We sell receivers and speed controls to the firms that make 1/10 scale radio-controlled cars. They keep asking for a cheap standard-size hobby servo to work throttle, brake and light steering, and I'm tired of sending them elsewhere. Please design us one. Plan on 200,000 a year and a factory cost of about $3 with the lead on. We have our own toolroom, moulding presses, electronics line and small machine shop, and the usual suppliers for pressings, castings, sintered parts, cut gears, rubber, springs and bearings.

It has to pull 3 kg·cm (0.29 N·m) in short efforts, turn 60° in 0.17 s unloaded at 6 V, and travel 90° each way from neutral. It runs on 4.8 to 6 V from the receiver, which can spare 1 A, and follows the usual servo pulses. Linkages jam in crashes, so a full stall at 6 V with the link on a 1 cm arm mustn't break anything. Cars run from -20 to 60 °C in dust; we won't claim water resistance. Keep it under 45 g.

It drops into existing cars. The tray opening is 41 × 21 mm, with 30 mm of room below the tray face; the servo is tipped in shaft end first, and the lead leaves at that end. Four rubber mounts sit on a 48 × 10 mm pattern and want 4.4 mm holes. The shaft stands on the centreline, 14 mm in from the nearer pair. Horns are the 25-tooth type: 5.9 mm across, 3.6 mm of spline, its top 14.2 mm above the tray face, held by a self-tapping screw in a 2.4 mm hole. The plug is the three-way JR type for 0.64 mm pins at 2.54 mm pitch.

# The design

## What a jam does to the shaft

The 0.29 N·m rating sets the motor and reduction; the stall sets the strength. I choose a bought brushed motor, 17 mm across and 16 mm long. It stalls at 0.0022 N·m and 0.8 A on 6 V, inside the receiver's 1 A. Reversed at full speed it would briefly draw nearly 2 × 0.8 = 1.6 A, so the amplifier is to short it to a stop first. The braking current then stays in motor and bridge, and the receiver sees only a start from rest, 0.8 A. The price is slower reversals.

With 73% train efficiency assumed, the rating needs at least 0.29 / (0.0022 × 0.73) = 181:1, and then only at standstill. At 60 °C, where the motor gives about a fifth less, that becomes 181 / 0.8 = 226:1. I take 230:1, because 260:1 would add 0.02 s to every 60°:

- Stall: 0.0022 × 230 × 0.73 = 0.37 N·m, so the rating uses 78% of it.
- Speed: 15,300 rpm under train drag / 230 = 67 rpm, or 0.15 s for 60° once up to speed. From rest, a rotor inertia of about 7 × 10⁻⁸ kg·m², estimated from its shape, adds 7 × 10⁻⁸ × 1,600 rad/s / 0.0022 = 0.05 s.
- Link force on a 1 cm arm: 0.37 / 0.01 = 37 N, halfway up the spline.

## Fitting 230:1 between walls 17.8 mm apart

The tray limits the case to about 40 × 20 mm. The motor stands upright at the end away from the shaft, with the gears above it.

| Choice | Taken | Alternative | Why the alternative loses |
|---|---|---|---|
| Motor | upright | lying along the case | needs a right-angle mesh |
| Reduction | four meshes | three, split evenly | about 6.1:1 each puts 55 teeth on the output wheel. To fit the width they shrink to module 0.3, with 1.6 times the root stress |
| Gear axes | two pins, one shared | a pin for each gear in line | 11 + 9 + 9 + 9 = 38 mm from shaft to motor, with about 20 mm available beside the motor's own radius |
| Upper shaft bearing | sintered bronze bush | ball bearing | costs more, and the bush sees only about 4.9 MPa |
| Gears | moulded | cut metal | four more cut gears do not suit a $3 servo |
| Position sensor | potentiometer soldered to the board | potentiometer on three wires | three wires to cut, strip and solder by hand |

The meshes are 10:50, 10:50, 9:31 and 12:32. Gears 1 and 3 turn on the centre pin, 11 mm from the output. Gear 2 turns on the end pin, directly above the motor and 9 mm further on. The motor pinion therefore sits where gear 2's support should be. A tower on the gear deck encloses the pinion, opens towards gear 1 and carries the end pin. Gear 2 is a bell that covers the tower with about 0.28 mm of clearance a side.

## Teeth sized for the stall

The last mesh carries 0.37 N·m / 8 mm = 46 N. It gets module 0.5, a 25° pressure angle and a 4.3 mm wide wheel. The third mesh has module 0.45; the two light ones have module 0.3.

Unlike materials meet at every mesh. In the two heavy meshes the acetal teeth are thickened at the expense of the glass-filled nylon ones. I estimate under 36 MPa at the acetal roots at true centres and up to 42 MPa with the bearing play taken up, still to be tested. Acetal yields at about 65 MPa at 20 °C. At 60 °C it yields at about 45 MPa, but the motor gives about a fifth less, which leaves 42 × 0.8 = 34 MPa. At -20 °C the stronger stall makes it at least 42 × 0.44 / 0.37 = 50 MPa, in acetal that is stronger but less tough.

These sums are for a steady stall. A link that jams at full speed must also stop the rotor, which holds ½ × 7 × 10⁻⁸ × 1,600² = 0.09 J. The peak tooth load from that isn't shown yet and has to be worked out before release.

## Shaft, bearings and stops

The output gear runs on a hollow boss of the deck below and in the 6 mm bush above, about 9.7 mm apart. The link acts 3.95 mm above the middle of the bush. At stall, with link and tooth forces adding, the bush carries about 52 + 14 = 66 N, and 66 / (5.9 × 2.3) = 4.9 MPa. With the horn pointing the other way the lower bearing carries about 15 + 37 = 52 N, or 4.4 MPa.

The gear pins are 1.5 mm hardened steel, pressed into the deck and held at the top by sockets in the top case. The centre socket is 0.15 mm longer along the case, so that two mouldings with slightly different pin spacing still go together.

A lug on the output gear meets ribs in the top case at 95° each way. At stall it pushes 0.37 N·m / 5.9 mm = 63 N over about 2.1 × 2.2 mm, or 14 MPa. The amplifier is to learn both stops and keep 5° off them.

The potentiometer sits under the deck, and its flatted shaft keys into the output gear through the hollow boss. It stands on five 0.6 mm pins with 11 mm free length, so it can follow the gear sideways while the bearings take the link load.

## Pieces, materials and processes

At 20 s a shot, one cavity makes 200,000 pieces in about 1,100 press hours. That suits our presses, so every plastic piece is moulded.

| Piece | Material | Process | What the process asks |
|---|---|---|---|
| Top case, middle case, bottom cover | PA6-GF30 | injection moulded | floors, roofs and deep walls of 1.0 to 1.2 mm; mostly 0.5° draft on the two deep pieces |
| Output gear, gear 2 | acetal | injection moulded | cored web; bell open below |
| Gear 1 | PA6 | injection moulded | shallow recess for gates |
| Gear 3 | PA6-GF30 | injection moulded | recessed wheel face |
| Motor pinion | brass C360 | turned, reamed, hobbed | teeth open at both ends |
| Grommet | TPE | injection moulded | a side core for the lead slot |
| Control board | FR4 | etched, reflowed | all chip parts on the underside |
| Gear pins | 100Cr6 steel | bought | plain pressed seats |
| Output bush | sintered bronze | bought | a pressed seat with lead-in |
| Motor, potentiometer, screws, plug | various | bought | – |

## Three case parts on four screws

The middle case holds the motor seat, the pin seats and the lower output bearing. Its lips locate the top case, which holds the upper bush. Four 2 × 28 mm thread-forming screws pass up through cover and middle case and bite about 6 mm into the top case, so one set clamps all three parts. Their heads sit in notches, 1.7 mm above the underside.

The motor's front boss centres it, four ribs grip the can with 0.04 mm of crush each, and a ring in the cover shuts it in.

## Lead and board

The board lies across the bottom, with motor, potentiometer and lead soldered straight into it. The three-core 26 AWG lead leaves at the shaft end through a grommet. The cover squeezes the grommet by 0.4 mm, and its slot is 0.2 mm smaller than the lead each way.

## Assembly and service

1. Press the pinion on the motor. Solder motor, potentiometer and lead to the board in a jig.
2. Push this group into the middle case from below, then fit grommet and cover.
3. From above, lay in gear 1 and slide it 0.44 mm under the end pin's post into mesh. Press in both pins.
4. Fit gear 2, then the output gear with the potentiometer at mid travel, then gear 3. Grease the train.
5. Press the bush into the top case, fit the top case and drive the screws.

For service, the same four screws open the gear room, and gear 3 lifts out first. Motor, potentiometer and board are replaced as one group.

## Check against the brief

| Target | Verdict |
|---|---|
| Tray opening 41 × 21 mm | met: 40.4 × 20.2 mm at the widest |
| Tips in shaft end first | to be tested: the grommet stands 2.9 mm out of the case |
| 30 mm below the tray face | met: 26.7 mm |
| Mounts, shaft position, horn, plug | met: 4.4 mm holes on 48 × 10 mm; shaft 24 − 10 = 14 mm from the nearer pair; 25 teeth, 5.9 mm across and 3.6 mm long, top at 40.9 − 26.7 = 14.2 mm; 2.4 mm screw hole; three-way JR plug at 2.54 mm |
| 3 kg·cm in short efforts | to be tested: 0.37 N·m calculated at stall, and 0.37 × 0.8 = 0.30 N·m at 60 °C, with hardly any margin |
| 60° in 0.17 s | missed from rest: 0.15 + 0.05 = 0.20 s calculated with the run-up. The reduction is already close to its floor of 226:1, so before release the motor needs a lighter rotor, with under 0.02 / 0.05 = 0.4 of the inertia at the same torque. Such a motor has still to be found, priced and tested |
| 90° each way | to be tested: stops at 95°, but the learning routine is unproven |
| Supply of 4.8 to 6 V, 1 A | to be tested: 0.8 A at stall, about 0.95 A at -20 °C, and no more than that in a reversal at full speed, since the amplifier first shorts the motor to a stop |
| Usual servo pulses | to be tested |
| Stall without breakage | to be tested, above all at -20 °C, where the higher current raises the stall to at least 0.37 × 0.95 / 0.8 = 0.44 N·m |
| -20 to 60 °C | to be tested |
| Dust | to be tested: lapped joints and grommet, no shaft seal |
| Under 45 g | met: 38 g calculated |
| $3 | not costed; moulded gears, plain bearings and a board-mounted potentiometer serve it |
| 200,000 a year | to be tested: about 1,100 press hours for each of eight moulds; the assembly line is not timed |

The model still has the present motor with its heavier rotor.

These weak spots stay open:

- The rating is for short efforts. Steady loads should stay near a third of it; after 3 s of overload the amplifier is to cut the current to 0.3 A.
- Plain bearings and moulded teeth leave an estimated 1.6° of backlash at the horn. The buyer has yet to say whether that suits light steering.
- The lower output bearing is acetal on glass-filled nylon and relies on its grease. Its wear in dust has to be measured before release.
- With every tolerance at its worst, tooth contact stays only just continuous. The moulds must therefore be tuned until the gear train's seats stand within 0.06 mm of their places.
- Only about 1 mm of plastic remains outside each mounting hole. If the ears split there in crash tests, they must be made longer.

design.py (build123d, millimetres) builds the pieces and their assembly, and ends with product, the parts list, where each made piece names the folder of its shop programs. Its other words: bodies: what moves as one, the first standing still; joins: how the copies of a body hold; joints: a tree, each at 0 in the pose drawn; couples: gears, screws, belts and cables; cables: drawn only; order: each copy with the way it comes from, and how far; show: about six seconds of the product at work; part_of: the larger machine; yearly: how many are made in a year; spec: the ratings, loads, sizes and flows of such a product; drives: what moves each axis; tolerances: datums, sizes and fits that matter, by piece. Part 1 of 2:

FILE: design.py
"""Hexfly standard-size RC servo, 3 kg cm, plastic gears, 25-tooth spline."""
import math
from collections import namedtuple

from build123d import *


# Case. The three case parts share one datum: the middle of the underside.
CASE_L, CASE_W, CASE_R = 40, 19.8, 1  # at the seam under the top case
DRAFT = 0.5
FOOT_Z, SEAM_Z, SHOULDER_Z, ROOF_Z, COLLAR_Z = 3.2, 24.7, 32.6, 36, 37.2
FLARE = (SEAM_Z - FOOT_Z) * math.tan(math.radians(DRAFT))
FOOT_L, FOOT_W = CASE_L + 2 * FLARE, CASE_W + 2 * FLARE
WALL, TOP_WALL, SHOULDER_T, RIB = 1.2, 1.0, 1.1, 0.9
FIT, COVER_FIT = 0.05, 0.1  # play a side at the lips that locate the top case, and round the cover's spigot
LEAD_IN, INNER_R = 0.3, 0.3
ROOF_FOOT, ROOF_TOP = (-19.4, 16.2, 18.6), (-18.5, 14, 18.2)  # from x, to x, width
EDGE_R = 0.5
COLLAR_D, COLLAR_TOP_D = 13, 11  # the boss round the shaft, its outline

# Ears: the standard servo mount, four holes on 48 x 10
EAR_Z, EAR_T, EAR_L, EAR_W, EAR_R = 26.7, 2.5, 54.4, 17.5, 1
MOUNT_X, MOUNT_Y, MOUNT_D = 48, 10, 4.4

# Screws
SCREW_D, SCREW_PITCH, SCREW_HEAD_D, SCREW_HEAD_H = 2, 0.63, 3.4, 1.3
CASE_SCREW_L, PILOT_END_Z = 28, 31.8
SCREW_X, SCREW_Y = 17.7, 7.6
SCREWS = [(sx * SCREW_X, sy * SCREW_Y) for sx in (-1, 1) for sy in (-1, 1)]
PILOT_D, PASS_D, POST_R, TOP_POST_R = 1.7, 2.1, 2.05, 1.9

# Bottom cover
COVER_L, COVER_Z, COVER_R, COVER_SLOPE = FOOT_L - 0.2, FOOT_Z - FIT, 3, 2
NOTCH_R = 2.1  # corner notches round the screw heads
RIM, REBATE_Z, HEAD_Z = 0.7, 4.0, 3.0
WAIST_Z = (REBATE_Z + SEAM_Z) / 2  # where the two tapers of a screw hole meet
TRAY_L, TRAY_W, TRAY_R, FLOOR_T = 36.4, 16.7, 1.6, 1

# Gear train, 230:1, in silicone grease: brass on nylon on acetal on glass-filled nylon on acetal.
# The pinion is shifted out and the wheel in. Teeth are thinned for backlash, in modules; in the two heavy meshes the acetal
# teeth are made thicker at the cost of the glass-filled ones, so that at stall their roots carry under 36 MPa.
Mesh = namedtuple("Mesh", "module pressure_angle pinion wheel shift width pinion_thinning wheel_thinning")
MESH_1 = Mesh(0.3, 20, 10, 50, 0.4, 0.9, 0, 0.2)
MESH_2 = Mesh(0.3, 20, 10, 50, 0.4, 1.5, 0.05, 0.1)
MESH_3 = Mesh(0.45, 25, 9, 31, 0.35, 2.7, -0.08, 0.17)
MESH_4 = Mesh(0.5, 25, 12, 32, 0.05, 4.3, 0.12, -0.04)
OUTPUT_X = -10
CENTRE_X = OUTPUT_X + MESH_4.module * (MESH_4.pinion + MESH_4.wheel) / 2
MOTOR_X = CENTRE_X + MESH_1.module * (MESH_1.pinion + MESH_1.wheel) / 2
# Each gear stands THRUST above its seat and can float END_PLAY in all; wheels that overlap stay 0.2 apart or more at the ends of that float.
THRUST, END_PLAY = 0.05, 0.2
GEAR_1_Z, GEAR_2_Z, GEAR_3_Z, OUTPUT_Z = 22.6, 24.05, 26, 24.05  # lower faces
GEAR_1_H, GEAR_2_H, GEAR_3_H, GEAR_3_HUB_H, GEAR_3_END_R = GEAR_3_Z - THRUST - GEAR_1_Z, 9.5, 7.5, 0.25, 3
GEAR_1_RECESS, GEAR_3_RECESS = (2.4, 6.4, 0.2), (1.6, 5.2, 1)  # hub radius, rim radius, depth
GATE_POCKET_R, GATE_POCKET_H = 1.05, 0.5  # in the tip of gear 2, for the stub of its ring gate
BELL_R, BELL_WALL, BELL_H, BELL_HUB_H = 4.6, 1.1, 6.25, 1.2  # gear 2 covers the tower; a hub inside lengthens its bore

# Gear pins: each is pressed into a plain bore of the deck and runs up into a socket of the top case
PIN_D, PIN_CHAMFER, PIN_TOP_Z, CENTRE_PIN_L, END_PIN_L = 1.5, 0.1, 35.2, 14.8, 9.8
CENTRE_PIN_Z, END_PIN_Z = PIN_TOP_Z - CENTRE_PIN_L, PIN_TOP_Z - END_PIN_L
PIN_SEAT_D, PIN_SOCKET_D, GEAR_BORE_D = PIN_D - 0.01, PIN_D + 0.02, PIN_D + 0.04
PIN_BOSS_R, PIN_LEAD_IN = 1.55, 0.2
SOCKET_SLOT = 0.15  # the centre socket is this much longer along x, where the separating forces of gear 3's two meshes cancel
CENTRE_SEAT_Z, END_SEAT_Z = GEAR_1_Z - THRUST, GEAR_2_Z + BELL_H - BELL_WALL - BELL_HUB_H - THRUST
CENTRE_SOCKET_Z = GEAR_3_Z + GEAR_3_H - GEAR_3_RECESS[2] + GEAR_3_HUB_H + END_PLAY - 2 * THRUST
END_SOCKET_Z, SOCKET_END_Z = GEAR_2_Z + GEAR_2_H + END_PLAY - THRUST, PIN_TOP_Z + 0.2

# Output gear; its spline takes the standard 25-tooth horn and a self-tapping horn screw
SPLINE_TEETH, SPLINE_D, SPLINE_ROOT_D, SPLINE_H, SPLINE_TOP_Z = 25, 5.9, 5.3, 3.6, 40.9
HORN_HOLE_D, HORN_HOLE_L = 2.4, 7.2
BUSH_BORE_D, BUSH_D, BUSH_H, BUSH_Z, BUSH_PRESS = 6, 9, 2.5, 33.9, 0.06  # sintered bush, pressed into the top case
LOWER_BORE_D, UPPER_RUN, LOWER_RUN = 5.4, 0.08, 0.12  # play of the output's bearings, in the bush and on the deck boss
JOURNAL_D, BOSS_D, BUSH_SEAT_D = BUSH_BORE_D - UPPER_RUN, LOWER_BORE_D - LOWER_RUN, BUSH_D - BUSH_PRESS
HUB_R, LOWER_HUB_R, HUB_TOP_Z = 3.52, 3.9, BUSH_Z - END_PLAY + THRUST
WHEEL_Z, WEB_T, WHEEL_RIM_R = 26, 1.4, 6.1
LUG_W, LUG_R, LUG_TOP_Z = 2.4, 7, 33.1
TRAVEL, STOP_ANGLE, STOP_T, STOP_Z = 90, 95, 1.4, 31
BUTTRESS_AT, BUTTRESS_L = 6.3, 2.2  # a rib behind each stop
KEY_Z, KEY_TOP_Z, KEY_GRIP, KEY_FLOAT = 29.3, 32.3, 0.02, 0.3  # the slot grips the potentiometer's flats and is free along them

# Gear deck
DECK_Z = 22.15
UNDER_DECK_Z = DECK_Z - WALL
LIP_T, LIP_H = 0.85, 0.9
SIDE_LIPS, END_LIP_L = ((POST_R - SCREW_X, -4), (6, SCREW_X - POST_R)), 2 * (SCREW_Y - POST_R)
BOSS_TOP_Z, BOSS_BASE_R = 26.9, 3.7
TOWER_R, TOWER_ROOM_Z, TOWER_TOP_Z, SHUT_OFF = 3.25, 24.7, 25.7, 3
WINDOW_R = 8.2
PARTITION_Z = 11

# Motor
MOTOR_D, MOTOR_L, MOTOR_Z, CAN_T, CAP_L = 17, 16, 20.1, 0.6, 1.6
MOTOR_BOSS_D, MOTOR_BOSS_H, REAR_BOSS_H, SHAFT_D, SHAFT_L, SHAFT_PLAY = 4.4, 1.6, 1.2, 1.5, 4.2, 0.01
MOTOR_SEAT_D = MOTOR_BOSS_D + 0.02
CRUSH, CRUSH_R, CRUSH_Z, CRUSH_LEAD = 0.04, 0.5, 14, 2  # four crush ribs stand this far into the can
FACE_HOLE_D, FACE_HOLE_AT = 1.7, 5
PIP_D, PIP_H, PIP_AT = 1.2, 1, 5.4  # a pip on the end cap lets the motor into the board one way only
TAB_Y, TAB_W, TAB_T, TAB_L = 5.8, 1.5, 0.3, 1.8
ARMATURE_D, ARMATURE_L, ARMATURE_TOP, AIR_GAP, COMMUTATOR_D = 11.4, 7, -2.6, 0.3, 3
POLE_W, POLE_SHOE, COIL_FROM, COIL_TO, COIL_T = 1.8, 0.9, 1.7, 4.2, 1.1
LINK_R, LINK_T = 2, 0.5
PINION_L, PINION_BORE_D, PINION_CHAMFER = 2.2, SHAFT_D - 0.02, 0.15
PINION_Z = MOTOR_Z + SHAFT_L - PINION_L
PINION_D = MESH_1.module * (MESH_1.pinion + 2 + 2 * MESH_1.shift)

# Control board
BOARD_L, BOARD_W, BOARD_T = 34.8, 15.8, 1
BOARD_TOP_Z = MOTOR_Z - MOTOR_L
BOARD_Z = BOARD_TOP_Z - BOARD_T
BOARD_NOTCH_R, BEARING_HOLE_D, PIP_HOLE_D, TAB_HOLE_D, WIRE_HOLE_D = 3.6, 5, 1.5, 1.6, 0.8
LEAD_PAD_X, PAD_PITCH = -15, 2.2
BOARD_RESTS_X, REST_Y, BOARD_PLAY = (-12.5, -6, 6.5), 7, 0.15

# Potentiometer: it stands on the board on five long pins, which hold it against turning and let it follow the output gear sideways
POT_W, POT_H, POT_Z, POT_PLAY = 11, 5.4, UNDER_DECK_Z - 0.2, 0.1
POT_BUSH_D, POT_BUSH_H, POT_SHAFT_D, POT_FLATS, POT_SHAFT_TOP_Z = 3.4, 3, 2.5, 1.6, 31.7
POT_TERMINALS, POT_LEGS = [(4, k * 2.5) for k in (-1, 0, 1)], [(-2.5, k * 4.5) for k in (-1, 1)]
POT_PINS, POT_PIN_D, POT_PIN_ROOT, POT_PIN_END_Z = POT_TERMINALS + POT_LEGS, 0.6, 1.5, BOARD_Z - 0.8

# Lead and grommet
CORE_D = 1.2
NECK_L, NECK_W, NECK_H = WALL + 0.1, 5.8, 3.4  # as fitted
NECK_SQUEEZE, LEAD_SQUEEZE = 0.4, 0.2  # the cover squeezes the neck, and the slot grips the lead
LEAD_Z = REBATE_Z + NECK_H / 2
GROMMET_X = -FOOT_L / 2
FLANGE_W, FLANGE_H, FLANGE_T, TAIL_L = 7.8, 5.2, 0.9, 2

# Plug: JR type, three sockets for 0.64 square pins at 2.54
PLUG_L, PLUG_W, PLUG_T, PLUG_PITCH = 14, 7.8, 2.5, 2.54
PLUG_GRIP_L, PLUG_KEY = 4.8, 0.7
CONTACT_W, CONTACT_FROM, CONTACT_BOX, CONTACT_TO = 1.6, 1.5, 8.6, 13
PLUG_X, PLUG_Y, PLUG_LEAN = -17.2, -55.3, 20
PLUG_Z = PLUG_W / 2 * math.cos(math.radians(PLUG_LEAN)) + PLUG_T / 2 * math.sin(math.radians(PLUG_LEAN))
PLUG_PLACE = Location((PLUG_X, PLUG_Y, PLUG_Z), (0, 90 - PLUG_LEAN, 0))

LEAD_LAY = [
    (-28.5, -1.1, 4, 10), (-35.7, -2.4, 2.2, 30), (-43.4, -3.5, 1.9, 55), (-49.7, -6.1, 1.9, 75), (-54.9, -10.3, 1.9, 90),
    (-58.1, -16, 1.9, 90), (-58.1, -23.7, 1.9, 90), (-54.5, -30.9, 1.9, 90), (-49, -34.4, 1.9, 90), (-43, -34.6, 1.9, 85),
    (-38, -31.6, 1.9, 80), (-34.6, -26.5, 2.2, 80), (-33.9, -19.4, 3, 90), (-36.6, -12.7, 4, 90), (-41.9, -9.3, 5.2, 90),
    (-48.3, -9.2, 5.8, 90), (-54.1, -12, 5.8, 90), (-58.1, -17.1, 5.8, 90), (-59.3, -23.9, 5.8, 90), (-57.4, -31.4, 5.8, 90),
    (-53, -37.2, 5.8, 90), (-46.7, -40.2, 5.8, 85), (-40.1, -38.8, 5.8, 80), (-35.3, -33.5, 6, 80), (-32.9, -26.1, 6.8, 85),
    (-34.9, -18.9, 8, 90), (-40, -14.4, 9.2, 90), (-46.6, -12.6, 9.8, 90), (-53.2, -14.1, 9.6, 90), (-57.6, -18.2, 9.4, 90),
    (-61.1, -23.2, 7, 90), (-63.3, -30, 4, 90), (-63.8, -40, 2, 90), (-62.2, -51.2, 1.9, 90), (-58.3, -58.6, 1.9, 90),
    (-52.6, -63.6, 1.9, 85), (-44.7, -66.7, 1.8, 75), (-36.3, -66.6, 1.8, 70), (-28.1, -64.8, 2.2, 75), (-22.2, -62.3, 2.9, 90),
]

ON_BASE = (Align.CENTER, Align.CENTER, Align.MIN)
UNDER_TOP = (Align.CENTER, Align.CENTER, Align.MAX)


def level(z):
    return Plane.XY.offset(z)


def polar(radius, angle):
    return radius * math.cos(angle), radius * math.sin(angle)


def tooth_outline(module, pressure_angle, teeth, shift, thinning, z, turn):
    """Involute spur teeth with round roots at height z; the first tooth is turned by `turn` pitches from +x."""
    alpha, pitch = math.radians(pressure_angle), 2 * math.pi / teeth
    base = module * teeth / 2 * math.cos(alpha)
    tip, root = module * (teeth / 2 + 1 + shift), module * (teeth / 2 - 1.25 + shift)
    start = max(base, root + 0.3 * module)
    radii = (start, (start + tip) / 2, tip)

    def half_angle(radius):
        angle = math.acos(base / radius)
        return (math.pi / 2 + 2 * shift * math.tan(alpha) - thinning) / teeth + math.tan(alpha) - alpha - math.tan(angle) + angle

    rising, falling = [polar(r, -half_angle(r)) for r in radii], [polar(r, half_angle(r)) for r in reversed(radii)]
    with BuildLine() as tooth:
        ThreePointArc(*rising)
        ThreePointArc(rising[-1], (tip, 0), falling[0])
        ThreePointArc(*falling)
        ThreePointArc(falling[-1], polar(root, pitch / 2), polar(start, pitch - half_angle(start)))
    with BuildSketch(level(z)) as outline:
        add(Face(Wire([edge.rotate(Axis.Z, (k + turn) * 360 / teeth) for k in range(teeth) for edge in tooth.edges()])))
    return outline.sketch


def wheel_outline(mesh, z):
    return tooth_outline(mesh.module, mesh.pressure_angle, mesh.wheel, -mesh.shift, mesh.wheel_thinning, z, 0)


def pinion_outline(mesh, z, toward=180):
    """With a gap toward its wheel."""
    return tooth_outline(mesh.module, mesh.pressure_angle, mesh.pinion, mesh.shift, mesh.pinion_thinning, z, (toward * mesh.pinion / 360 + 0.5) % 1)


def corner_notches(radius, z):
    """Four notches, open to the corners, each at this radius from its case screw."""
    reach = 12
    with BuildSketch(level(z)) as notches:
        with GridLocations(2 * (SCREW_X - radius) + reach, 2 * (SCREW_Y - radius) + reach, 2, 2):
            RectangleRounded(reach, reach, radius)
    return notches.sketch


def roof_outline(size, inset, z):
    x0, x1, width = size
    with BuildSketch(level(z)) as outline:
        with Locations(((x0 + x1) / 2, 0)):
            RectangleRounded(x1 - x0 - 2 * inset, width - 2 * inset, CASE_R - inset / 2)
    return outline.sketch


def drafted(radius, height, angle=DRAFT):
    """What is left of a radius after this height of draft."""
    return radius - height * math.tan(math.radians(angle))


def pilot_hole(depth):
    """The cored hole that a screw forms its thread in, upward from z = 0."""
    with BuildPart() as hole:
        Cone(drafted(PILOT_D / 2, -depth / 2), drafted(PILOT_D / 2, depth / 2), depth, align=ON_BASE)
        Cone(PILOT_D / 2 + LEAD_IN, PILOT_D / 2, LEAD_IN, align=ON_BASE)
    return hole.part


def pin_bore(diameter, depth):
    """A plain bore for a gear pin, upward from its lead-in at z = 0."""
    with BuildPart() as bore:
        Cylinder(diameter / 2, depth, align=ON_BASE)
        Cone(diameter / 2 + PIN_LEAD_IN, diameter / 2, PIN_LEAD_IN, align=ON_BASE)
    return bore.part


def make_top_case():
    ceiling_z, shoulder_room_z = ROOF_Z - TOP_WALL, SHOULDER_Z - SHOULDER_T
    with BuildPart() as top:
        # skirt, side walls and the gear roof
        with BuildSketch(level(EAR_Z)):
            RectangleRounded(CASE_L, CASE_W, CASE_R)
        extrude(amount=SHOULDER_Z - EAR_Z, taper=DRAFT)
        fillet(top.edges().group_by(Axis.Z)[-1], EDGE_R)
        extrude(top.faces().sort_by(Axis.Z)[0], amount=EAR_Z - SEAM_Z)
        loft([roof_outline(ROOF_FOOT, 0, SHOULDER_Z), roof_outline(ROOF_TOP, 0, ROOF_Z)])
        fillet(top.edges().group_by(Axis.Z)[-1], EDGE_R)
        with Locations((OUTPUT_X, 0, ROOF_Z)):
            Cone(COLLAR_D / 2, COLLAR_TOP_D / 2, COLLAR_Z - ROOF_Z, align=ON_BASE)
        # ears
        with BuildSketch(level(EAR_Z)):
            RectangleRounded(EAR_L, EAR_W, EAR_R)
        extrude(amount=EAR_T, taper=DRAFT)
        roots = top.edges().filter_by(Axis.Y).filter_by_position(Axis.Z, EAR_Z + EAR_T - 0.01, EAR_Z + EAR_T + 0.01)
        fillet(roots.filter_by_position(Axis.X, -CASE_L / 2, CASE_L / 2), LEAD_IN)
        with Locations((0, 0, EAR_Z)), GridLocations(MOUNT_X, MOUNT_Y, 2, 2):
            Cone(MOUNT_D / 2, drafted(MOUNT_D / 2, -EAR_T), EAR_T, align=ON_BASE, mode=Mode.SUBTRACT)
        # gear room with a screw boss in each corner
        with BuildSketch(level(SEAM_Z)):
            Rectangle(CASE_L - 2 * TOP_WALL, CASE_W - 2 * TOP_WALL)
            add(corner_notches(TOP_POST_R, 0), mode=Mode.SUBTRACT)
        extrude(amount=shoulder_room_z - SEAM_Z, taper=DRAFT, mode=Mode.SUBTRACT)
        with BuildPart(mode=Mode.SUBTRACT) as room:
            loft([roof_outline(ROOF_FOOT, TOP_WALL, shoulder_room_z), roof_outline(ROOF_TOP, TOP_WALL, ceiling_z)])
            fillet(room.edges().group_by(Axis.Z)[-1], INNER_R)
            extrude(corner_notches(TOP_POST_R + 0.1, shoulder_room_z), amount=ceiling_z - shoulder_room_z, taper=-DRAFT, mode=Mode.SUBTRACT)
        with Locations(*[(x, y, SEAM_Z) for x, y in SCREWS]):
            add(pilot_hole(PILOT_END_Z - SEAM_Z), mode=Mode.SUBTRACT)
        # two stops for the lug of the output gear
        with BuildSketch(level(ROOF_Z - TOP_WALL / 2)):
            for side in (-1, 1):
                with Locations(Location((OUTPUT_X, 0), side * (180 - STOP_ANGLE))):
                    with Locations((BUSH_D / 2 + 0.3, -side * (LUG_W + STOP_T) / 2)):
                        Rectangle(CASE_W / 2, STOP_T, align=(Align.MIN, Align.CENTER))
                    with Locations((BUTTRESS_AT, -side * (LUG_W / 2 + STOP_T + BUTTRESS_L / 2))):
                        Rectangle(RIB, BUTTRESS_L)
            Rectangle(CASE_L, ROOF_TOP[2] - TOP_WALL / 2, mode=Mode.INTERSECT)
        extrude(amount=STOP_Z - ROOF_Z + TOP_WALL / 2, taper=DRAFT)
        # seat of the output bushing
        with Locations((OUTPUT_X, 0, BUSH_Z)):
            Cylinder(BUSH_D / 2 + TOP_WALL, ceiling_z - BUSH_Z, align=ON_BASE)
            Cylinder(BUSH_SEAT_D / 2, BUSH_H, align=ON_BASE, mode=Mode.SUBTRACT)
            Cone(BUSH_SEAT_D / 2 + LEAD_IN, BUSH_SEAT_D / 2, LEAD_IN, align=ON_BASE, mode=Mode.SUBTRACT)
            Cylinder(BUSH_BORE_D / 2 + 0.25, COLLAR_Z - BUSH_Z, align=ON_BASE, mode=Mode.SUBTRACT)
        # sockets of the gear pins: the end one is round, the centre one takes up the scatter of their distance
        for x, mouth in ((CENTRE_X, CENTRE_SOCKET_Z), (MOTOR_X, END_SOCKET_Z)):
            with Locations((x, 0, mouth)):
                Cylinder(PIN_BOSS_R, ceiling_z - mouth, align=ON_BASE)
        with Locations((MOTOR_X, 0, END_SOCKET_Z)):
            add(pin_bore(PIN_SOCKET_D, SOCKET_END_Z - END_SOCKET_Z), mode=Mode.SUBTRACT)
        with BuildSketch(level(CENTRE_SOCKET_Z)):
            with Locations((CENTRE_X, 0)):
                SlotCenterToCenter(SOCKET_SLOT, PIN_SOCKET_D)
        extrude(amount=SOCKET_END_Z - CENTRE_SOCKET_Z, mode=Mode.SUBTRACT)
        land = top.faces().filter_by_position(Axis.Z, CENTRE_SOCKET_Z - 0.01, CENTRE_SOCKET_Z + 0.01).filter_by(Axis.Z)[0]
        chamfer(land.inner_wires()[0].edges(), PIN_LEAD_IN)
    return top.part


def tower_room():
    """The room of the motor pinion inside the tower."""
    radius, height = MOTOR_SEAT_D / 2, TOWER_ROOM_Z - DECK_Z
    with BuildPart() as room:
        with Locations((MOTOR_X, 0, DECK_Z)):
            Cylinder(radius, DECK_Z - MOTOR_Z, align=UNDER_TOP)
            Cone(radius, drafted(radius, height, SHUT_OFF), height, align=ON_BASE)
    return room.part


def grommet_notch():
    with BuildSketch(Plane.YZ.offset(GROMMET_X)) as notch:
        with Locations((0, FOOT_Z)):
            Trapezoid(NECK_W + 0.3, REBATE_Z + NECK_H - FOOT_Z, 90 - SHUT_OFF, align=(Align.CENTER, Align.MIN))
    return notch.sketch


def make_middle_case():
    lip_x, lip_y = CASE_L / 2 - TOP_WALL - FIT - LIP_T / 2, CASE_W / 2 - TOP_WALL - FIT - LIP_T / 2
    pilot_r = POT_BUSH_D / 2 + POT_PLAY
    partition_x = MOTOR_X - MOTOR_D / 2 - 0.1 - WALL / 2
    with BuildPart() as case:
        with BuildSketch(level(FOOT_Z)):
            RectangleRounded(FOOT_L, FOOT_W, CASE_R + FLARE)
        extrude(amount=SEAM_Z - FOOT_Z, taper=DRAFT)
        # room for motor and board, between four screw posts; rebate for the cover
        with BuildPart(mode=Mode.SUBTRACT) as room:
            with BuildSketch(level(FOOT_Z)):
                Rectangle(FOOT_L - 2 * WALL, FOOT_W - 2 * WALL)
                add(corner_notches(POST_R, 0), mode=Mode.SUBTRACT)
            extrude(amount=UNDER_DECK_Z - FOOT_Z, taper=DRAFT)
            fillet(room.edges().group_by(Axis.Z)[-1], INNER_R)
        with BuildSketch(level(FOOT_Z)):
            RectangleRounded(FOOT_L - 2 * RIM, FOOT_W - 2 * RIM, EDGE_R)
        extrude(amount=REBATE_Z - FOOT_Z, mode=Mode.SUBTRACT)
        with Locations(*[(x, y, WAIST_Z) for x, y in SCREWS]):
            mouth = drafted(PASS_D / 2, REBATE_Z - WAIST_Z)
            Cone(PASS_D / 2, mouth, SEAM_Z - WAIST_Z, align=ON_BASE, mode=Mode.SUBTRACT)
            Cone(mouth, PASS_D / 2, WAIST_Z - REBATE_Z, align=UNDER_TOP, mode=Mode.SUBTRACT)
        # notch for the grommet
        extrude(grommet_notch(), amount=2 * WALL, both=True, mode=Mode.SUBTRACT)
        # gear deck, with the lips that locate the top case
        with BuildSketch(level(DECK_Z)):
            Rectangle(CASE_L - 2 * WALL, CASE_W - 2 * WALL)
            add(corner_notches(POST_R, 0), mode=Mode.SUBTRACT)
        extrude(amount=SEAM_Z - DECK_Z, mode=Mode.SUBTRACT)
        with BuildSketch(level(DECK_Z)):
            for x0, x1 in SIDE_LIPS:
                with Locations(((x0 + x1) / 2, -lip_y), ((x0 + x1) / 2, lip_y)):
                    Rectangle(x1 - x0, LIP_T)
            with Locations((-lip_x, 0), (lip_x, 0)):
                Rectangle(LIP_T, END_LIP_L)
        extrude(amount=SEAM_Z + LIP_H - DECK_Z)
        lip_tops = case.edges().group_by(Axis.Z)[-1]
        chamfer([e for e in lip_tops if abs(e.center().X) > lip_x + 0.1 or abs(e.center().Y) > lip_y + 0.1], LEAD_IN)
        # hollow boss under the output gear, with its thrust shoulder and ribs
        with BuildSketch(level(DECK_Z)):
            with Locations((OUTPUT_X, 0)):
                Circle(BOSS_BASE_R)
            with Locations((CENTRE_X, 0)):
                Circle(WINDOW_R + 0.6, mode=Mode.SUBTRACT)
        extrude(amount=OUTPUT_Z - THRUST - DECK_Z)
        with Locations((OUTPUT_X, 0, DECK_Z)):
            Box(RIB, 2 * lip_y, RIB, align=ON_BASE)
            Cylinder(BOSS_D / 2, BOSS_TOP_Z - DECK_Z, align=ON_BASE)
        chamfer(case.edges().group_by(Axis.Z)[-1], LEAD_IN)
        with Locations((OUTPUT_X, 0, UNDER_DECK_Z)):
            Cone(drafted(pilot_r, -POT_BUSH_H), drafted(pilot_r, BOSS_TOP_Z - UNDER_DECK_Z - POT_BUSH_H), BOSS_TOP_Z - UNDER_DECK_Z, align=ON_BASE, mode=Mode.SUBTRACT)
            Cone(pilot_r + 2 * LEAD_IN, pilot_r, 2 * LEAD_IN, align=ON_BASE, mode=Mode.SUBTRACT)
        # tower over the motor pinion: open toward gear 1, it carries the end pin
        with BuildPart():
            with Locations((MOTOR_X, 0, DECK_Z)):
                Cone(TOWER_R, drafted(TOWER_R, TOWER_TOP_Z - DECK_Z, 1), TOWER_TOP_Z - DECK_Z, align=ON_BASE)
            with Locations((CENTRE_X, 0, DECK_Z)):
                Cone(WINDOW_R, drafted(WINDOW_R, DECK_Z - TOWER_TOP_Z, 1), TOWER_TOP_Z - DECK_Z, align=ON_BASE, mode=Mode.SUBTRACT)
            with Locations((MOTOR_X, 0, TOWER_ROOM_Z)):
                height = END_SEAT_Z - TOWER_ROOM_Z
                Cone(PIN_BOSS_R, drafted(PIN_BOSS_R, height), height, align=ON_BASE)
        # motor seat, partition, and four crush ribs that grip the can
        with Locations((MOTOR_X, 0, MOTOR_Z)):
            Cylinder(TOWER_R, UNDER_DECK_Z - MOTOR_Z, align=ON_BASE)
            Box(RIB, CASE_W - WALL, UNDER_DECK_Z - MOTOR_Z, align=ON_BASE)
            Cone(MOTOR_SEAT_D / 2 + LEAD_IN, MOTOR_SEAT_D / 2, LEAD_IN, align=ON_BASE, mode=Mode.SUBTRACT)
        add(tower_room(), mode=Mode.SUBTRACT)
        with BuildSketch(level(UNDER_DECK_Z)):
            with Locations((partition_x, 0)):
                Rectangle(WALL, CASE_W - WALL)
        extrude(amount=PARTITION_Z - UNDER_DECK_Z, taper=DRAFT)
        with Locations((MOTOR_X, 0, CRUSH_Z)), PolarLocations(MOTOR_D / 2 - CRUSH + CRUSH_R, 4):
            Cylinder(CRUSH_R, UNDER_DECK_Z - CRUSH_Z, align=ON_BASE)
            Cone(CRUSH_R / 10, CRUSH_R, CRUSH_LEAD, align=UNDER_TOP)
        # blind seats of the gear pins
        with Locations((CENTRE_X, 0, MOTOR_Z)):
            Cylinder(PIN_BOSS_R, CENTRE_SEAT_Z - MOTOR_Z, align=ON_BASE)
        for x, floor, mouth in ((CENTRE_X, CENTRE_PIN_Z, CENTRE_SEAT_Z), (MOTOR_X, END_PIN_Z, END_SEAT_Z)):
            with Locations(Location((x, 0, mouth), (180, 0, 0))):
                add(pin_bore(PIN_SEAT_D, mouth - floor), mode=Mode.SUBTRACT)
        # two ribs that steady the board
        with BuildSketch(level(UNDER_DECK_Z)):
            with Locations((BOARD_RESTS_X[0], 0)):
                Rectangle(WALL, CASE_W - WALL)
                Rectangle(WALL, 2 * REST_Y - 0.4, mode=Mode.SUBTRACT)
        extrude(amount=BOARD_TOP_Z + BOARD_PLAY - UNDER_DECK_Z, taper=DRAFT)
    return case.part


def make_bottom_cover():
    half = COVER_L / 2
    with BuildPart() as cover:
        # tray with round long edges and sloping ends
        with BuildSketch(Plane.YZ) as section:
            Rectangle(FOOT_W, COVER_Z, align=(Align.CENTER, Align.MIN))
            fillet(section.vertices().group_by(Axis.Y)[0], COVER_R)
        extrude(amount=half, both=True)
        with BuildSketch(Plane.XZ):
            Polygon((COVER_SLOPE - half, 0), (half - COVER_SLOPE, 0), (half, HEAD_Z - 0.4), (half, COVER_Z), (-half, COVER_Z), (-half, HEAD_Z - 0.4), align=None)
        extrude(amount=FOOT_W, both=True, mode=Mode.INTERSECT)
        extrude(corner_notches(NOTCH_R, COVER_Z), amount=-COVER_Z, taper=-1, mode=Mode.SUBTRACT)
        # spigot that sits in the rebate of the middle case; the screw heads bear on its corners
        with BuildSketch(level(HEAD_Z)):
            RectangleRounded(FOOT_L - 2 * (RIM + COVER_FIT), FOOT_W - 2 * (RIM + COVER_FIT), CASE_R)
            with Locations(*SCREWS):
                Circle(PASS_D / 2, mode=Mode.SUBTRACT)
        extrude(amount=REBATE_Z - HEAD_Z)
        chamfer(cover.faces().sort_by(Axis.Z)[-1].outer_wire().edges(), LEAD_IN / 2)
        # tongue under the grommet
        with Locations((-half, 0, COVER_Z)):
            Box(WALL, NECK_W, REBATE_Z - COVER_Z, align=(Align.MIN, Align.CENTER, Align.MIN))
        # room for the board's parts, with rests under the board and a lead-in for its edge
        with BuildPart(mode=Mode.SUBTRACT) as room:
            with Locations((0, 0, FLOOR_T)):
                Box(TRAY_L, TRAY_W, REBATE_Z - FLOOR_T, align=ON_BASE)
            fillet(room.edges().group_by(Axis.Z)[0], TRAY_R)
            extrude(corner_notches(NOTCH_R + TOP_WALL, FLOOR_T), amount=REBATE_Z - FLOOR_T, mode=Mode.SUBTRACT)
            with Locations(*[(x, side * (REST_Y + 1), FLOOR_T) for x in BOARD_RESTS_X for side in (-1, 1)]):
                Box(RIB, 2, BOARD_Z - BOARD_PLAY - FLOOR_T, align=ON_BASE, mode=Mode.SUBTRACT)
        chamfer(cover.faces().sort_by(Axis.Z)[-1].inner_wires().sort_by(SortBy.LENGTH)[-1].edges(), LEAD_IN)
        # a ring behind the motor's rear bearing shuts the motor in
        with BuildSketch(level(FLOOR_T)):
            with Locations((MOTOR_X, 0)):
                Circle(MOTOR_BOSS_D / 2)
                Circle(MOTOR_BOSS_D / 2 - RIB, mode=Mode.SUBTRACT)
        extrude(amount=BOARD_TOP_Z - REAR_BOSS_H - BOARD_PLAY - FLOOR_T)
    return cover.part


def make_first_gear():
    width, (hub_r, rim_r, depth) = MESH_1.width, GEAR_1_RECESS
    with BuildPart() as gear:
        extrude(wheel_outline(MESH_1, 0), amount=width)
        with BuildSketch(Plane.XZ):
            Polygon((hub_r, 0), (rim_r, 0), (rim_r - depth, depth), (hub_r + depth, depth), align=None)
        revolve(axis=Axis.Z, mode=Mode.SUBTRACT)
        extrude(pinion_outline(MESH_2, width, toward=0), amount=GEAR_1_H - width)
        with Locations(Location((0, 0, GEAR_1_H), (180, 0, 0))):
            add(pin_bore(GEAR_BORE_D, GEAR_1_H), mode=Mode.SUBTRACT)
    return gear.part


def make_second_gear():
    width, room_r, room_h = MESH_2.width, BELL_R - BELL_WALL, BELL_H - BELL_WALL
    with BuildPart() as gear:
        extrude(wheel_outline(MESH_2, 0), amount=width)
        with Locations((0, 0, width)):
            Cone(BELL_R, drafted(BELL_R, BELL_H - width, 1), BELL_H - width, align=ON_BASE)
        fillet(gear.edges().group_by(Axis.Z)[-1], 0.8)
        extrude(pinion_outline(MESH_3, BELL_H), amount=GEAR_2_H - BELL_H)
        with BuildPart(mode=Mode.SUBTRACT) as room:
            Cone(room_r, drafted(room_r, room_h, 1), room_h, align=ON_BASE)
            fillet(room.edges().group_by(Axis.Z)[-1], 0.4)
        with Locations((0, 0, room_h - BELL_HUB_H)):
            Cone(PIN_BOSS_R, PIN_BOSS_R + INNER_R, BELL_HUB_H, align=ON_BASE)
            add(pin_bore(GEAR_BORE_D, GEAR_2_H), mode=Mode.SUBTRACT)
        with Locations((0, 0, GEAR_2_H)):
            Cone(GATE_POCKET_R, GATE_POCKET_R + 0.1, GATE_POCKET_H, align=UNDER_TOP, mode=Mode.SUBTRACT)
    return gear.part


def make_third_gear():
    width, (hub_r, rim_r, depth) = MESH_3.width, GEAR_3_RECESS
    with BuildPart() as gear:
        extrude(pinion_outline(MESH_4, 0), amount=GEAR_3_H - width)
        # this gear goes in last, so the ends of its teeth are chamfered to find the mesh
        with BuildSketch(Plane.XZ):
            Polygon((GEAR_3_END_R, 0), (GEAR_3_END_R + 1, 0), (GEAR_3_END_R + 1, 2 * LEAD_IN), align=None)
        revolve(axis=Axis.Z, mode=Mode.SUBTRACT)
        extrude(wheel_outline(MESH_3, GEAR_3_H - width), amount=width)
        with BuildPart(mode=Mode.SUBTRACT) as recess:
            with Locations((0, 0, GEAR_3_H - depth)):
                Cylinder(rim_r, depth, align=ON_BASE)
            fillet(recess.edges().group_by(Axis.Z)[0], EDGE_R)
        with Locations((0, 0, GEAR_3_H - depth)):
            Cone(hub_r + GEAR_3_HUB_H, hub_r, GEAR_3_HUB_H, align=ON_BASE)
        add(pin_bore(GEAR_BORE_D, GEAR_3_H), mode=Mode.SUBTRACT)
    return gear.part


def make_output_gear():
    wheel_z, hub_top, spline_top = WHEEL_Z - OUTPUT_Z, HUB_TOP_Z - OUTPUT_Z, SPLINE_TOP_Z - OUTPUT_Z
    web_top, bearing_l = wheel_z + WEB_T, BOSS_TOP_Z + 0.3 - OUTPUT_Z
    pitch = 2 * math.pi / SPLINE_TEETH
    with BuildPart() as gear:
        # spline and journal
        with BuildSketch(level(spline_top - SPLINE_H)):
            flanks = ((SPLINE_ROOT_D, -0.42), (SPLINE_D, -0.1), (SPLINE_D, 0.1), (SPLINE_ROOT_D, 0.42))
            Polygon(*[polar(d / 2, (k + part) * pitch) for k in range(SPLINE_TEETH) for d, part in flanks], align=None)
        extrude(amount=SPLINE_H)
        with BuildSketch(Plane.XZ):
            Polygon((SPLINE_ROOT_D / 2 + 0.05, spline_top), (SPLINE_D / 2 + 0.05, spline_top - LEAD_IN), (SPLINE_D / 2 + 0.05, spline_top), align=None)
        revolve(axis=Axis.Z, mode=Mode.SUBTRACT)
        with Locations((0, 0, hub_top)):
            Cylinder(JOURNAL_D / 2, spline_top - SPLINE_H - hub_top, align=ON_BASE)
        # wheel with a cored web, hubs and stop lug
        extrude(wheel_outline(MESH_4, wheel_z), amount=MESH_4.width)
        with Locations((0, 0, web_top)):
            Cone(WHEEL_RIM_R, drafted(WHEEL_RIM_R, WEB_T - MESH_4.width, 1), MESH_4.width - WEB_T, align=ON_BASE, mode=Mode.SUBTRACT)
            Cone(HUB_R, drafted(HUB_R, hub_top - web_top), hub_top - web_top, align=ON_BASE)
        Cylinder(LOWER_HUB_R, wheel_z, align=ON_BASE)
        rounds = gear.edges().filter_by(GeomType.CIRCLE).filter_by_position(Axis.Z, wheel_z - 0.01, web_top + 0.01)
        fillet([edge for edge in rounds if edge.is_closed], EDGE_R)
        with BuildSketch(level(web_top)):
            Rectangle(LUG_R, LUG_W, align=(Align.MAX, Align.CENTER))
        extrude(amount=LUG_TOP_Z - OUTPUT_Z - web_top, taper=DRAFT)
        # bearing on the deck boss, slot for the potentiometer's flats with a long lead-in, hole for the horn screw
        Cylinder(LOWER_BORE_D / 2, bearing_l, align=ON_BASE, mode=Mode.SUBTRACT)
        Cone(LOWER_BORE_D / 2 + LEAD_IN, LOWER_BORE_D / 2, LEAD_IN, align=ON_BASE, mode=Mode.SUBTRACT)
        with BuildSketch(Plane.YZ):
            grip = (POT_FLATS - KEY_GRIP) / 2
            side = [(grip + LEAD_IN, bearing_l), (grip, KEY_Z - OUTPUT_Z), (grip, KEY_TOP_Z - OUTPUT_Z)]
            Polygon(*side, *[(-y, z) for y, z in reversed(side)], align=None)
        extrude(amount=(POT_SHAFT_D + KEY_FLOAT) / 2, both=True, mode=Mode.SUBTRACT)
        with Locations((0, 0, spline_top)):
            Cylinder(HORN_HOLE_D / 2, HORN_HOLE_L, align=UNDER_TOP, mode=Mode.SUBTRACT)
            Cone(HORN_HOLE_D / 2, HORN_HOLE_D / 2 + LEAD_IN, LEAD_IN, align=UNDER_TOP, mode=Mode.SUBTRACT)
    return gear.part


def make_output_bushing():
    with BuildPart() as bushing:
        Cylinder(BUSH_D / 2, BUSH_H, align=ON_BASE)
        chamfer(bushing.edges().filter_by(GeomType.CIRCLE), 0.2)
        Cylinder(BUSH_BORE_D / 2, BUSH_H, align=ON_BASE, mode=Mode.SUBTRACT)
        chamfer(bushing.edges().filter_by(GeomType.CIRCLE).sort_by(SortBy.RADIUS)[:2], 0.1)
    return bushing.part


def make_motor_pinion():
    with BuildPart() as pinion:
        Cylinder(PINION_D / 2, PINION_L, align=ON_BASE)
        Cylinder(PINION_BORE_D / 2, PINION_L, align=ON_BASE, mode=Mode.SUBTRACT)
        chamfer(pinion.edges().group_by(Axis.Z)[0], PINION_CHAMFER)
        extrude(pinion_outline(MESH_1, 0), amount=PINION_L, mode=Mode.INTERSECT)
    return pinion.part


def make_grommet():
    """Along x, with the outside of the case wall at x = 0."""
    with BuildPart() as grommet:
        with BuildSketch(Plane.YZ):
            RectangleRounded(NECK_W, NECK_H + NECK_SQUEEZE, EDGE_R)
        extrude(amount=NECK_L)
        with BuildSketch(Plane.YZ.offset(NECK_L)):
            with Locations((0, -NECK_H / 2)):
                RectangleRounded(FLANGE_W, (NECK_H + FLANGE_H) / 2, EDGE_R, align=(Align.CENTER, Align.MIN))
        extrude(amount=FLANGE_T)
        with BuildSketch(Plane.YZ):
            RectangleRounded(FLANGE_W, FLANGE_H, CASE_R)
        extrude(amount=-FLANGE_T)
        with BuildSketch(Plane.YZ.offset(-FLANGE_T)):
            RectangleRounded(NECK_W + 0.4, NECK_H + 0.4, 1.5)
        extrude(amount=-TAIL_L, taper=8)
        with BuildSketch(Plane.YZ):
            SlotOverall(3 * CORE_D - LEAD_SQUEEZE, CORE_D - LEAD_SQUEEZE)
        extrude(amount=FLANGE_T + TAIL_L, both=True, mode=Mode.SUBTRACT)
    return grommet.part


def make_control_board():
    with BuildPart() as board:
        with BuildSketch():
            Rectangle(BOARD_L, BOARD_W)
            add(corner_notches(BOARD_NOTCH_R, 0), mode=Mode.SUBTRACT)
            with Locations((MOTOR_X, 0)):
                Circle(BEARING_HOLE_D / 2, mode=Mode.SUBTRACT)
                with GridLocations(0, 2 * TAB_Y, 1, 2):
                    Circle(TAB_HOLE_D / 2, mode=Mode.SUBTRACT)
                with Locations((PIP_AT, 0)):
                    Circle(PIP_HOLE_D / 2, mode=Mode.SUBTRACT)
            with Locations((LEAD_PAD_X, 0)), GridLocations(0, PAD_PITCH, 1, 3):
                Circle(WIRE_HOLE_D / 2, mode=Mode.SUBTRACT)
            with Locations((OUTPUT_X, 0)), Locations(*POT_PINS):
                Circle(WIRE_HOLE_D / 2, mode=Mode.SUBTRACT)
        extrude(amount=BOARD_T)
    return board.part


def make_motor_can():
    """Drawn steel cup with its front bush; its face lies on z = 0."""
    length = MOTOR_L - CAP_L
    with BuildPart() as can:
        Cylinder(MOTOR_D / 2, length, align=UNDER_TOP)
        fillet(can.edges().group_by(Axis.Z)[-1], 0.9)
        with Locations((0, 0, -CAN_T)):
            Cylinder(MOTOR_D / 2 - CAN_T, length, align=UNDER_TOP, mode=Mode.SUBTRACT)
        Cylinder(MOTOR_BOSS_D / 2, MOTOR_BOSS_H, align=ON_BASE)
        chamfer(can.edges().group_by(Axis.Z)[-1], LEAD_IN)
        Cylinder((SHAFT_D + SHAFT_PLAY) / 2, 2 * MOTOR_BOSS_H, mode=Mode.SUBTRACT)
        with GridLocations(2 * FACE_HOLE_AT, 0, 2, 1):
            Cylinder(FACE_HOLE_D / 2, 2 * CAN_T, mode=Mode.SUBTRACT)
    return can.part


def make_motor_magnet():
    with BuildPart() as magnet:
        with BuildSketch(level(ARMATURE_TOP + 1)):
            Circle(MOTOR_D / 2 - CAN_T)
            Circle(ARMATURE_D / 2 + AIR_GAP, mode=Mode.SUBTRACT)
            with Locations((0, 2)):
                Rectangle(MOTOR_D, MOTOR_D, align=(Align.CENTER, Align.MIN), mode=Mode.INTERSECT)
        extrude(amount=-ARMATURE_L - 2)
    return magnet.part


def brush_arm(z):
    with BuildSketch(level(z)) as arm:
        with Locations((0, TAB_Y)):
            Rectangle(TAB_W, TAB_T)
        with Locations((COMMUTATOR_D / 2 + 0.02, TAB_Y + TAB_T / 2)):
            Rectangle(TAB_T / 2, TAB_Y + 1, align=(Align.MIN, Align.MAX))
            Rectangle(COMMUTATOR_D / 2, TAB_T, align=(Align.MAX, Align.MAX))
    return arm.sketch


def make_motor_end_cap():
    with BuildPart() as cap:
        with Locations((0, 0, -MOTOR_L)):
            Cylinder(MOTOR_D / 2, CAP_L, align=ON_BASE)
            Cylinder(MOTOR_BOSS_D / 2, REAR_BOSS_H, align=UNDER_TOP)
            with Locations((PIP_AT, 0)):
                Cone(PIP_D / 2 - 0.2, PIP_D / 2, PIP_H, align=UNDER_TOP)
            Cylinder((SHAFT_D + SHAFT_PLAY) / 2, CAP_L, align=ON_BASE, mode=Mode.SUBTRACT)
            with GridLocations(0, 2 * TAB_Y, 1, 2):
                Box(TAB_W, TAB_T, CAP_L, align=ON_BASE, mode=Mode.SUBTRACT)
        with BuildSketch(level(CAP_L - MOTOR_L)):
            Circle(MOTOR_D / 2 - CAN_T)
            Circle(MOTOR_D / 2 - 2 * CAN_T, mode=Mode.SUBTRACT)
        extrude(amount=2)
    return cap.part


def make_motor_terminal():
    """Solder tab and the brush arm that lies on the commutator."""
    with BuildPart() as terminal:
        with Locations((0, TAB_Y, -MOTOR_L - TAB_L)):
            Box(TAB_W, TAB_T, TAB_L + CAP_L + 0.6, align=ON_BASE)
        extrude(brush_arm(CAP_L + 0.6 - MOTOR_L), amount=1.2)
    return terminal.part


def make_motor_rotor():
    """Shaft, three-pole armature and commutator."""
    with BuildPart() as rotor:
        with Locations((0, 0, SHAFT_L)):
            Cylinder(SHAFT_D / 2, SHAFT_L + MOTOR_L - 0.1, align=UNDER_TOP)
        chamfer(rotor.edges().group_by(Axis.Z)[-1], 0.2)
        with BuildSketch(level(ARMATURE_TOP)):
            Circle(ARMATURE_D / 2)
            Circle(ARMATURE_D / 2 - POLE_SHOE, mode=Mode.SUBTRACT)
            with PolarLocations(ARMATURE_D / 2, 3, start_angle=60):
                Rectangle(ARMATURE_D / 2, POLE_W, mode=Mode.SUBTRACT)
            with PolarLocations(0, 3):
                Rectangle(ARMATURE_D / 2 - POLE_SHOE / 2, POLE_W, align=(Align.MIN, Align.CENTER))
            Circle(COMMUTATOR_D / 2)
        extrude(amount=-ARMATURE_L)
        with Locations((0, 0, CAP_L + 0.2 - MOTOR_L)):
            Cylinder(COMMUTATOR_D / 2, 3, align=ON_BASE)
    return rotor.part


def make_motor_winding():
    """One wire: a coil on each pole, linked above the commutator."""
    with BuildPart() as coil:
        with BuildSketch(Plane.YZ.offset(COIL_FROM)):
            with Locations((0, ARMATURE_TOP - ARMATURE_L / 2)):
                RectangleRounded(POLE_W + 2 * COIL_T, ARMATURE_L + 2 * COIL_T, COIL_T)
                Rectangle(POLE_W, ARMATURE_L, mode=Mode.SUBTRACT)
        extrude(amount=COIL_TO - COIL_FROM)
    with BuildPart() as winding:
        with BuildSketch(level(ARMATURE_TOP - ARMATURE_L - COIL_T)):
            Circle(LINK_R + LINK_T)
            Circle(LINK_R, mode=Mode.SUBTRACT)
        extrude(amount=LINK_T / 2, both=True)
        with PolarLocations(0, 3):
            add(coil.part)
    return winding.part


def make_potentiometer_body():
    """Its front face lies on z = 0."""
    with BuildPart() as body:
        with BuildSketch():
            RectangleRounded(POT_W, POT_W, CASE_R)
        extrude(amount=-POT_H)
        Cylinder(POT_BUSH_D / 2, POT_BUSH_H, align=ON_BASE)
        chamfer(body.edges().group_by(Axis.Z)[-1], LEAD_IN)
        Cylinder(POT_SHAFT_D / 2 + 0.02, 2 * POT_BUSH_H, mode=Mode.SUBTRACT)
        with Locations(*[(x, y, -POT_H) for x, y in POT_PINS]):
            Cylinder(POT_PIN_D / 2, POT_PIN_ROOT, align=ON_BASE, mode=Mode.SUBTRACT)
    return body.part


def make_potentiometer_pin():
    with BuildPart() as pin:
        with Locations((0, 0, POT_PIN_END_Z - POT_Z)):
            Cylinder(POT_PIN_D / 2, POT_Z - POT_H + POT_PIN_ROOT - POT_PIN_END_Z, align=ON_BASE)
        chamfer(pin.edges().group_by(Axis.Z)[0], POT_PIN_D / 3)
    return pin.part


def make_potentiometer_shaft():
    top, flats_z = POT_SHAFT_TOP_Z - POT_Z, BOSS_TOP_Z - 0.3 - POT_Z
    with BuildPart() as shaft:
        with Locations((0, 0, top)):
            Cylinder(POT_SHAFT_D / 2, top + POT_BUSH_H - 0.05, align=UNDER_TOP)
        with Locations((0, 0, flats_z)), GridLocations(0, POT_FLATS + 1, 1, 2):
            Box(POT_SHAFT_D, 1, top - flats_z, align=ON_BASE, mode=Mode.SUBTRACT)
        chamfer(shaft.edges().group_by(Axis.Z)[-1], LEAD_IN)
    return shaft.part


def gear_pin(length):
    with BuildPart() as pin:
        Cylinder(PIN_D / 2, length, align=ON_BASE)
        chamfer(pin.edges().filter_by(GeomType.CIRCLE), PIN_CHAMFER)
    return pin.part


def make_centre_pin():
    return gear_pin(CENTRE_PIN_L)


def make_end_pin():
    return gear_pin(END_PIN_L)


def make_case_screw():
    with BuildPart() as screw:
        Cylinder(SCREW_HEAD_D / 2, SCREW_HEAD_H, align=ON_BASE)
        fillet(screw.edges().group_by(Axis.Z)[-1], 0.7)
        Cylinder(SCREW_D / 2, CASE_SCREW_L, align=UNDER_TOP)
        chamfer(screw.edges().group_by(Axis.Z)[0], LEAD_IN)
        with BuildSketch(level(SCREW_HEAD_H)):
            Rectangle(1.9, 0.5)
            Rectangle(0.5, 1.9)
        extrude(amount=-0.9, mode=Mode.SUBTRACT)
    return screw.part


def make_plug_housing():
    """The lead enters at y = 0; the latch windows face +z."""
    along = (Align.CENTER, Align.MIN, Align.CENTER)
    with BuildPart() as plug:
        with Locations((0, PLUG_GRIP_L, 0)):
            Box(PLUG_W - 0.2, PLUG_L - PLUG_GRIP_L, PLUG_T, align=along)
        chamfer(plug.edges().filter_by(Axis.Y).group_by(Axis.Z)[0], PLUG_KEY)
        Box(PLUG_W, PLUG_GRIP_L, PLUG_T, align=along)
        with GridLocations(PLUG_PITCH, 0, 3, 1):
            Box(CONTACT_W, CONTACT_TO, CONTACT_W, align=along, mode=Mode.SUBTRACT)
            Box(0.9, PLUG_L, 0.9, align=along, mode=Mode.SUBTRACT)
        # a window over each contact, and the slits that free its latch tab
        with BuildSketch(level(PLUG_T / 2)):
            with GridLocations(PLUG_PITCH, 0, 3, 1):
                with Locations((0, PLUG_GRIP_L + 0.6)):
                    Rectangle(CONTACT_W, 5.2, align=(Align.CENTER, Align.MIN))
                    Rectangle(CONTACT_W - 0.5, CONTACT_BOX - PLUG_GRIP_L - 0.6, align=(Align.CENTER, Align.MIN), mode=Mode.SUBTRACT)
        extrude(amount=-PLUG_T / 2, mode=Mode.SUBTRACT)
        with Locations((0, CONTACT_BOX, CONTACT_W / 2)), GridLocations(PLUG_PITCH, 0, 3, 1):
            Box(CONTACT_W - 0.5, 0.8, 0.4, align=(Align.CENTER, Align.MAX, Align.MAX))
    return plug.part


def make_plug_contact():
    along = (Align.CENTER, Align.MIN, Align.CENTER)
    with BuildPart() as contact:
        with Locations((0, CONTACT_FROM, 0)):
            Box(CONTACT_W, CONTACT_TO - CONTACT_FROM, CONTACT_W, align=along)
            Box(CORE_D + 0.1, CONTACT_BOX - CONTACT_FROM, CORE_D + 0.1, align=along, mode=Mode.SUBTRACT)
            Box(0.7, CONTACT_TO, 0.7, align=along, mode=Mode.SUBTRACT)
        with Locations((0, PLUG_GRIP_L, 0)):
            Box(CONTACT_W, CONTACT_BOX - PLUG_GRIP_L, CONTACT_W, align=(Align.CENTER, Align.MIN, Align.MIN), mode=Mode.SUBTRACT)
    return contact.part

def lead_core(side):
    """One core of the flat lead, from its pad on the board to its contact: 1 signal, 0 supply, -1 ground."""
    outward = Vector(-1, 0, 0)
    inner_x, outer_x = GROMMET_X + NECK_L + FLANGE_T, GROMMET_X - FLANGE_T - TAIL_L
    way = [(Vector(LEAD_PAD_X + 0.6, side * (PAD_PITCH - 0.4), BOARD_TOP_Z + CORE_D / 2 + 0.1), Vector(-1, -0.3 * side, 0.4))]
    way += [(Vector(x, side * CORE_D, LEAD_Z), outward) for x in (inner_x, outer_x)]
    mouth, crimp = ((PLUG_PLACE * Location((-side * PLUG_PITCH, y, 0))).position for y in (0, PLUG_GRIP_L))
    line = [Vector(outer_x, 0, LEAD_Z), *(Vector(row[:3]) for row in LEAD_LAY), PLUG_PLACE.position]
    for before, here, after, row in zip(line, line[1:], line[2:], LEAD_LAY):
        heading, twist = ((here - before).normalized() + (after - here).normalized()).normalized(), math.radians(row[3])
        right = heading.cross(Vector(0, 0, 1)).normalized()
        way.append((here + (right * math.cos(twist) + right.cross(heading) * math.sin(twist)) * side * CORE_D, heading))
    way += [(mouth, Vector(0, 1, 0)), (crimp, Vector(0, 1, 0))]
    return [["case", list(point), list(heading.normalized())] for point, heading in way]


if __name__ == "__main__":
    motor, potentiometer = Location((MOTOR_X, 0, MOTOR_Z)), Location((OUTPUT_X, 0, POT_Z))
    magnet, terminal, pin = make_motor_magnet(), make_motor_terminal(), make_potentiometer_pin()
    case_screw, contact = make_case_screw(), make_plug_contact()
    assembly = Compound(children=[
        Location((0, 0, 0)) * make_middle_case(),  # Middle case-1
        Location((0, 0, 0)) * make_top_case(),  # Top case-1
        Location((0, 0, 0)) * make_bottom_cover(),  # Bottom cover-1
        Location((OUTPUT_X, 0, OUTPUT_Z)) * make_output_gear(),  # Output gear-1
        Location((OUTPUT_X, 0, BUSH_Z)) * make_output_bushing(),  # Output bushing-1
        Location((CENTRE_X, 0, GEAR_1_Z)) * make_first_gear(),  # First gear-1
        Location((MOTOR_X, 0, GEAR_2_Z)) * make_second_gear(),  # Second gear-1
        Location((CENTRE_X, 0, GEAR_3_Z)) * make_third_gear(),  # Third gear-1
        Location((CENTRE_X, 0, CENTRE_PIN_Z)) * make_centre_pin(),  # Centre pin-1
        Location((MOTOR_X, 0, END_PIN_Z)) * make_end_pin(),  # End pin-1
        Location((MOTOR_X, 0, PINION_Z)) * make_motor_pinion(),  # Motor pinion-1
        motor * make_motor_can(),  # Motor can-1
        motor * make_motor_end_cap(),  # Motor end cap-1
        motor * make_motor_rotor(),  # Motor rotor-1
        motor * make_motor_winding(),  # Motor winding-1
        *[motor * Rot(0, 0, angle) * magnet for angle in (0, 180)],  # Motor magnet
        *[motor * Rot(0, 0, angle) * terminal for angle in (0, 180)],  # Motor terminal
        potentiometer * make_potentiometer_body(),  # Potentiometer body-1
        potentiometer * make_potentiometer_shaft(),  # Potentiometer shaft-1
        *[potentiometer * Location((x, y, 0)) * pin for x, y in POT_PINS],  # Potentiometer pin
        Location((0, 0, BOARD_Z)) * make_control_board(),  # Control board-1
        Location((GROMMET_X, 0, LEAD_Z)) * make_grommet(),  # Grommet-1
        *[Location((x, y, HEAD_Z), (180, 0, 0)) * case_screw for x, y in SCREWS],  # Case screw
        PLUG_PLACE * make_plug_housing(),  # Plug housing-1
        *[PLUG_PLACE * Location((side * PLUG_PITCH, 0, 0)) * contact for side in (-1, 0, 1)],  # Plug contact
    ])

MOTOR = "brushed DC motor 17 x 16, 6 V, 16500 rpm, stall 0.0022 N m at 0.8 A"
POTENTIOMETER = "servo potentiometer 11 mm, 5k linear, 220 deg, shaft with two flats, long pins for a board"
PLUG = "JR-type servo plug, 3-way, 2.54 mm, crimp sockets 3 A"
UP, DOWN = [0, 0, 1], [0, 0, -1]
ARMATURE = ["Motor rotor-1", "Motor winding-1"]
MOTOR_PARTS = ["Motor can-1", "Motor magnet-1", "Motor magnet-2", "Motor end cap-1", "Motor terminal-1", "Motor terminal-2", *ARMATURE]
POT_PIN_PARTS = [f"Potentiometer pin-{k + 1}" for k in range(len(POT_PINS))]


def fit(x, z, diameter, band):
    return {"at": [x, 0, z], "d": diameter, "size": [-band, band]}


def seat(x, z, diameter, band):
    return {**fit(x, z, diameter, band), "position": 0.12}


product = {
    "name": "Hexfly standard RC servo",
    "yearly": 200000,
    "part_of": "radio-controlled model car",
    "pieces": {
        "Top case": {"folder": "top_case", "material": "PA6-GF30", "finish": "black plastic"},
        "Middle case": {"folder": "middle_case", "material": "PA6-GF30", "finish": "#c00a10 plastic"},
        "Bottom cover": {"folder": "bottom_cover", "material": "PA6-GF30", "finish": "black plastic"},
        "Output gear": {"folder": "output_gear", "material": "acetal (POM)", "finish": "white plastic"},
        "First gear": {"folder": "first_gear", "material": "PA6", "finish": "white plastic"},
        "Second gear": {"folder": "second_gear", "material": "acetal (POM)", "finish": "white plastic"},
        "Third gear": {"folder": "third_gear", "material": "PA6-GF30", "finish": "white plastic"},
        "Motor pinion": {"folder": "motor_pinion", "material": "brass C360", "finish": "brass"},
        "Grommet": {"folder": "grommet", "material": "TPE", "finish": "black rubber"},
        "Control board": {"folder": "control_board", "material": "FR4", "finish": "green plastic"},
        "Output bushing": {"bought": f"sintered bronze bush {BUSH_BORE_D} x {BUSH_D} x {BUSH_H}", "material": "sintered bronze", "finish": "bronze", "grams": 0.6},
        "Centre pin": {"bought": f"hardened and ground steel pin {PIN_D} x {CENTRE_PIN_L}", "material": "bearing steel 100Cr6", "finish": "steel", "grams": 0.2},
        "End pin": {"bought": f"hardened and ground steel pin {PIN_D} x {END_PIN_L}", "material": "bearing steel 100Cr6", "finish": "steel", "grams": 0.14},
        "Motor can": {"bought": MOTOR, "material": "steel", "finish": "zinc steel", "grams": 4.6},
        "Motor magnet": {"bought": MOTOR, "material": "ferrite", "finish": "dark grey plastic", "grams": 1.6},
        "Motor end cap": {"bought": MOTOR, "material": "PA6-GF30", "finish": "#d8d4c4 plastic", "grams": 0.7},
        "Motor terminal": {"bought": MOTOR, "material": "phosphor bronze", "finish": "brass", "grams": 0.04},
        "Motor rotor": {"bought": MOTOR, "material": "steel", "finish": "steel", "grams": 4},
        "Motor winding": {"bought": MOTOR, "material": "copper", "finish": "copper", "grams": 1.5},
        "Potentiometer body": {"bought": POTENTIOMETER, "material": "PBT-GF30", "finish": "black plastic", "grams": 1.3},
        "Potentiometer shaft": {"bought": POTENTIOMETER, "material": "steel", "finish": "steel", "grams": 0.45},
        "Potentiometer pin": {"bought": POTENTIOMETER, "material": "brass C260", "finish": "tin", "grams": 0.035},
        "Case screw": {"bought": f"thread-forming pan head screw for plastics {SCREW_D} x {CASE_SCREW_L}", "material": "steel", "finish": "zinc steel", "grams": 0.7,
                       "threads": [{"male": True, "d": SCREW_D, "pitch": -SCREW_PITCH, "from": [0, 0, 0], "to": [0, 0, -CASE_SCREW_L]}]},
        "Plug housing": {"bought": PLUG, "material": "PA6", "finish": "black plastic", "grams": 0.2},
        "Plug contact": {"bought": PLUG, "material": "phosphor bronze", "finish": "tin", "grams": 0.1},
    },
    "bodies": {
        "case": ["Middle case-1"],
        "output": ["Output gear-1", "Potentiometer shaft-1"],
        "third gear": ["Third gear-1"],
        "second gear": ["Second gear-1"],
        "first gear": ["First gear-1"],
        "rotor": [*ARMATURE, "Motor pinion-1"],
    },
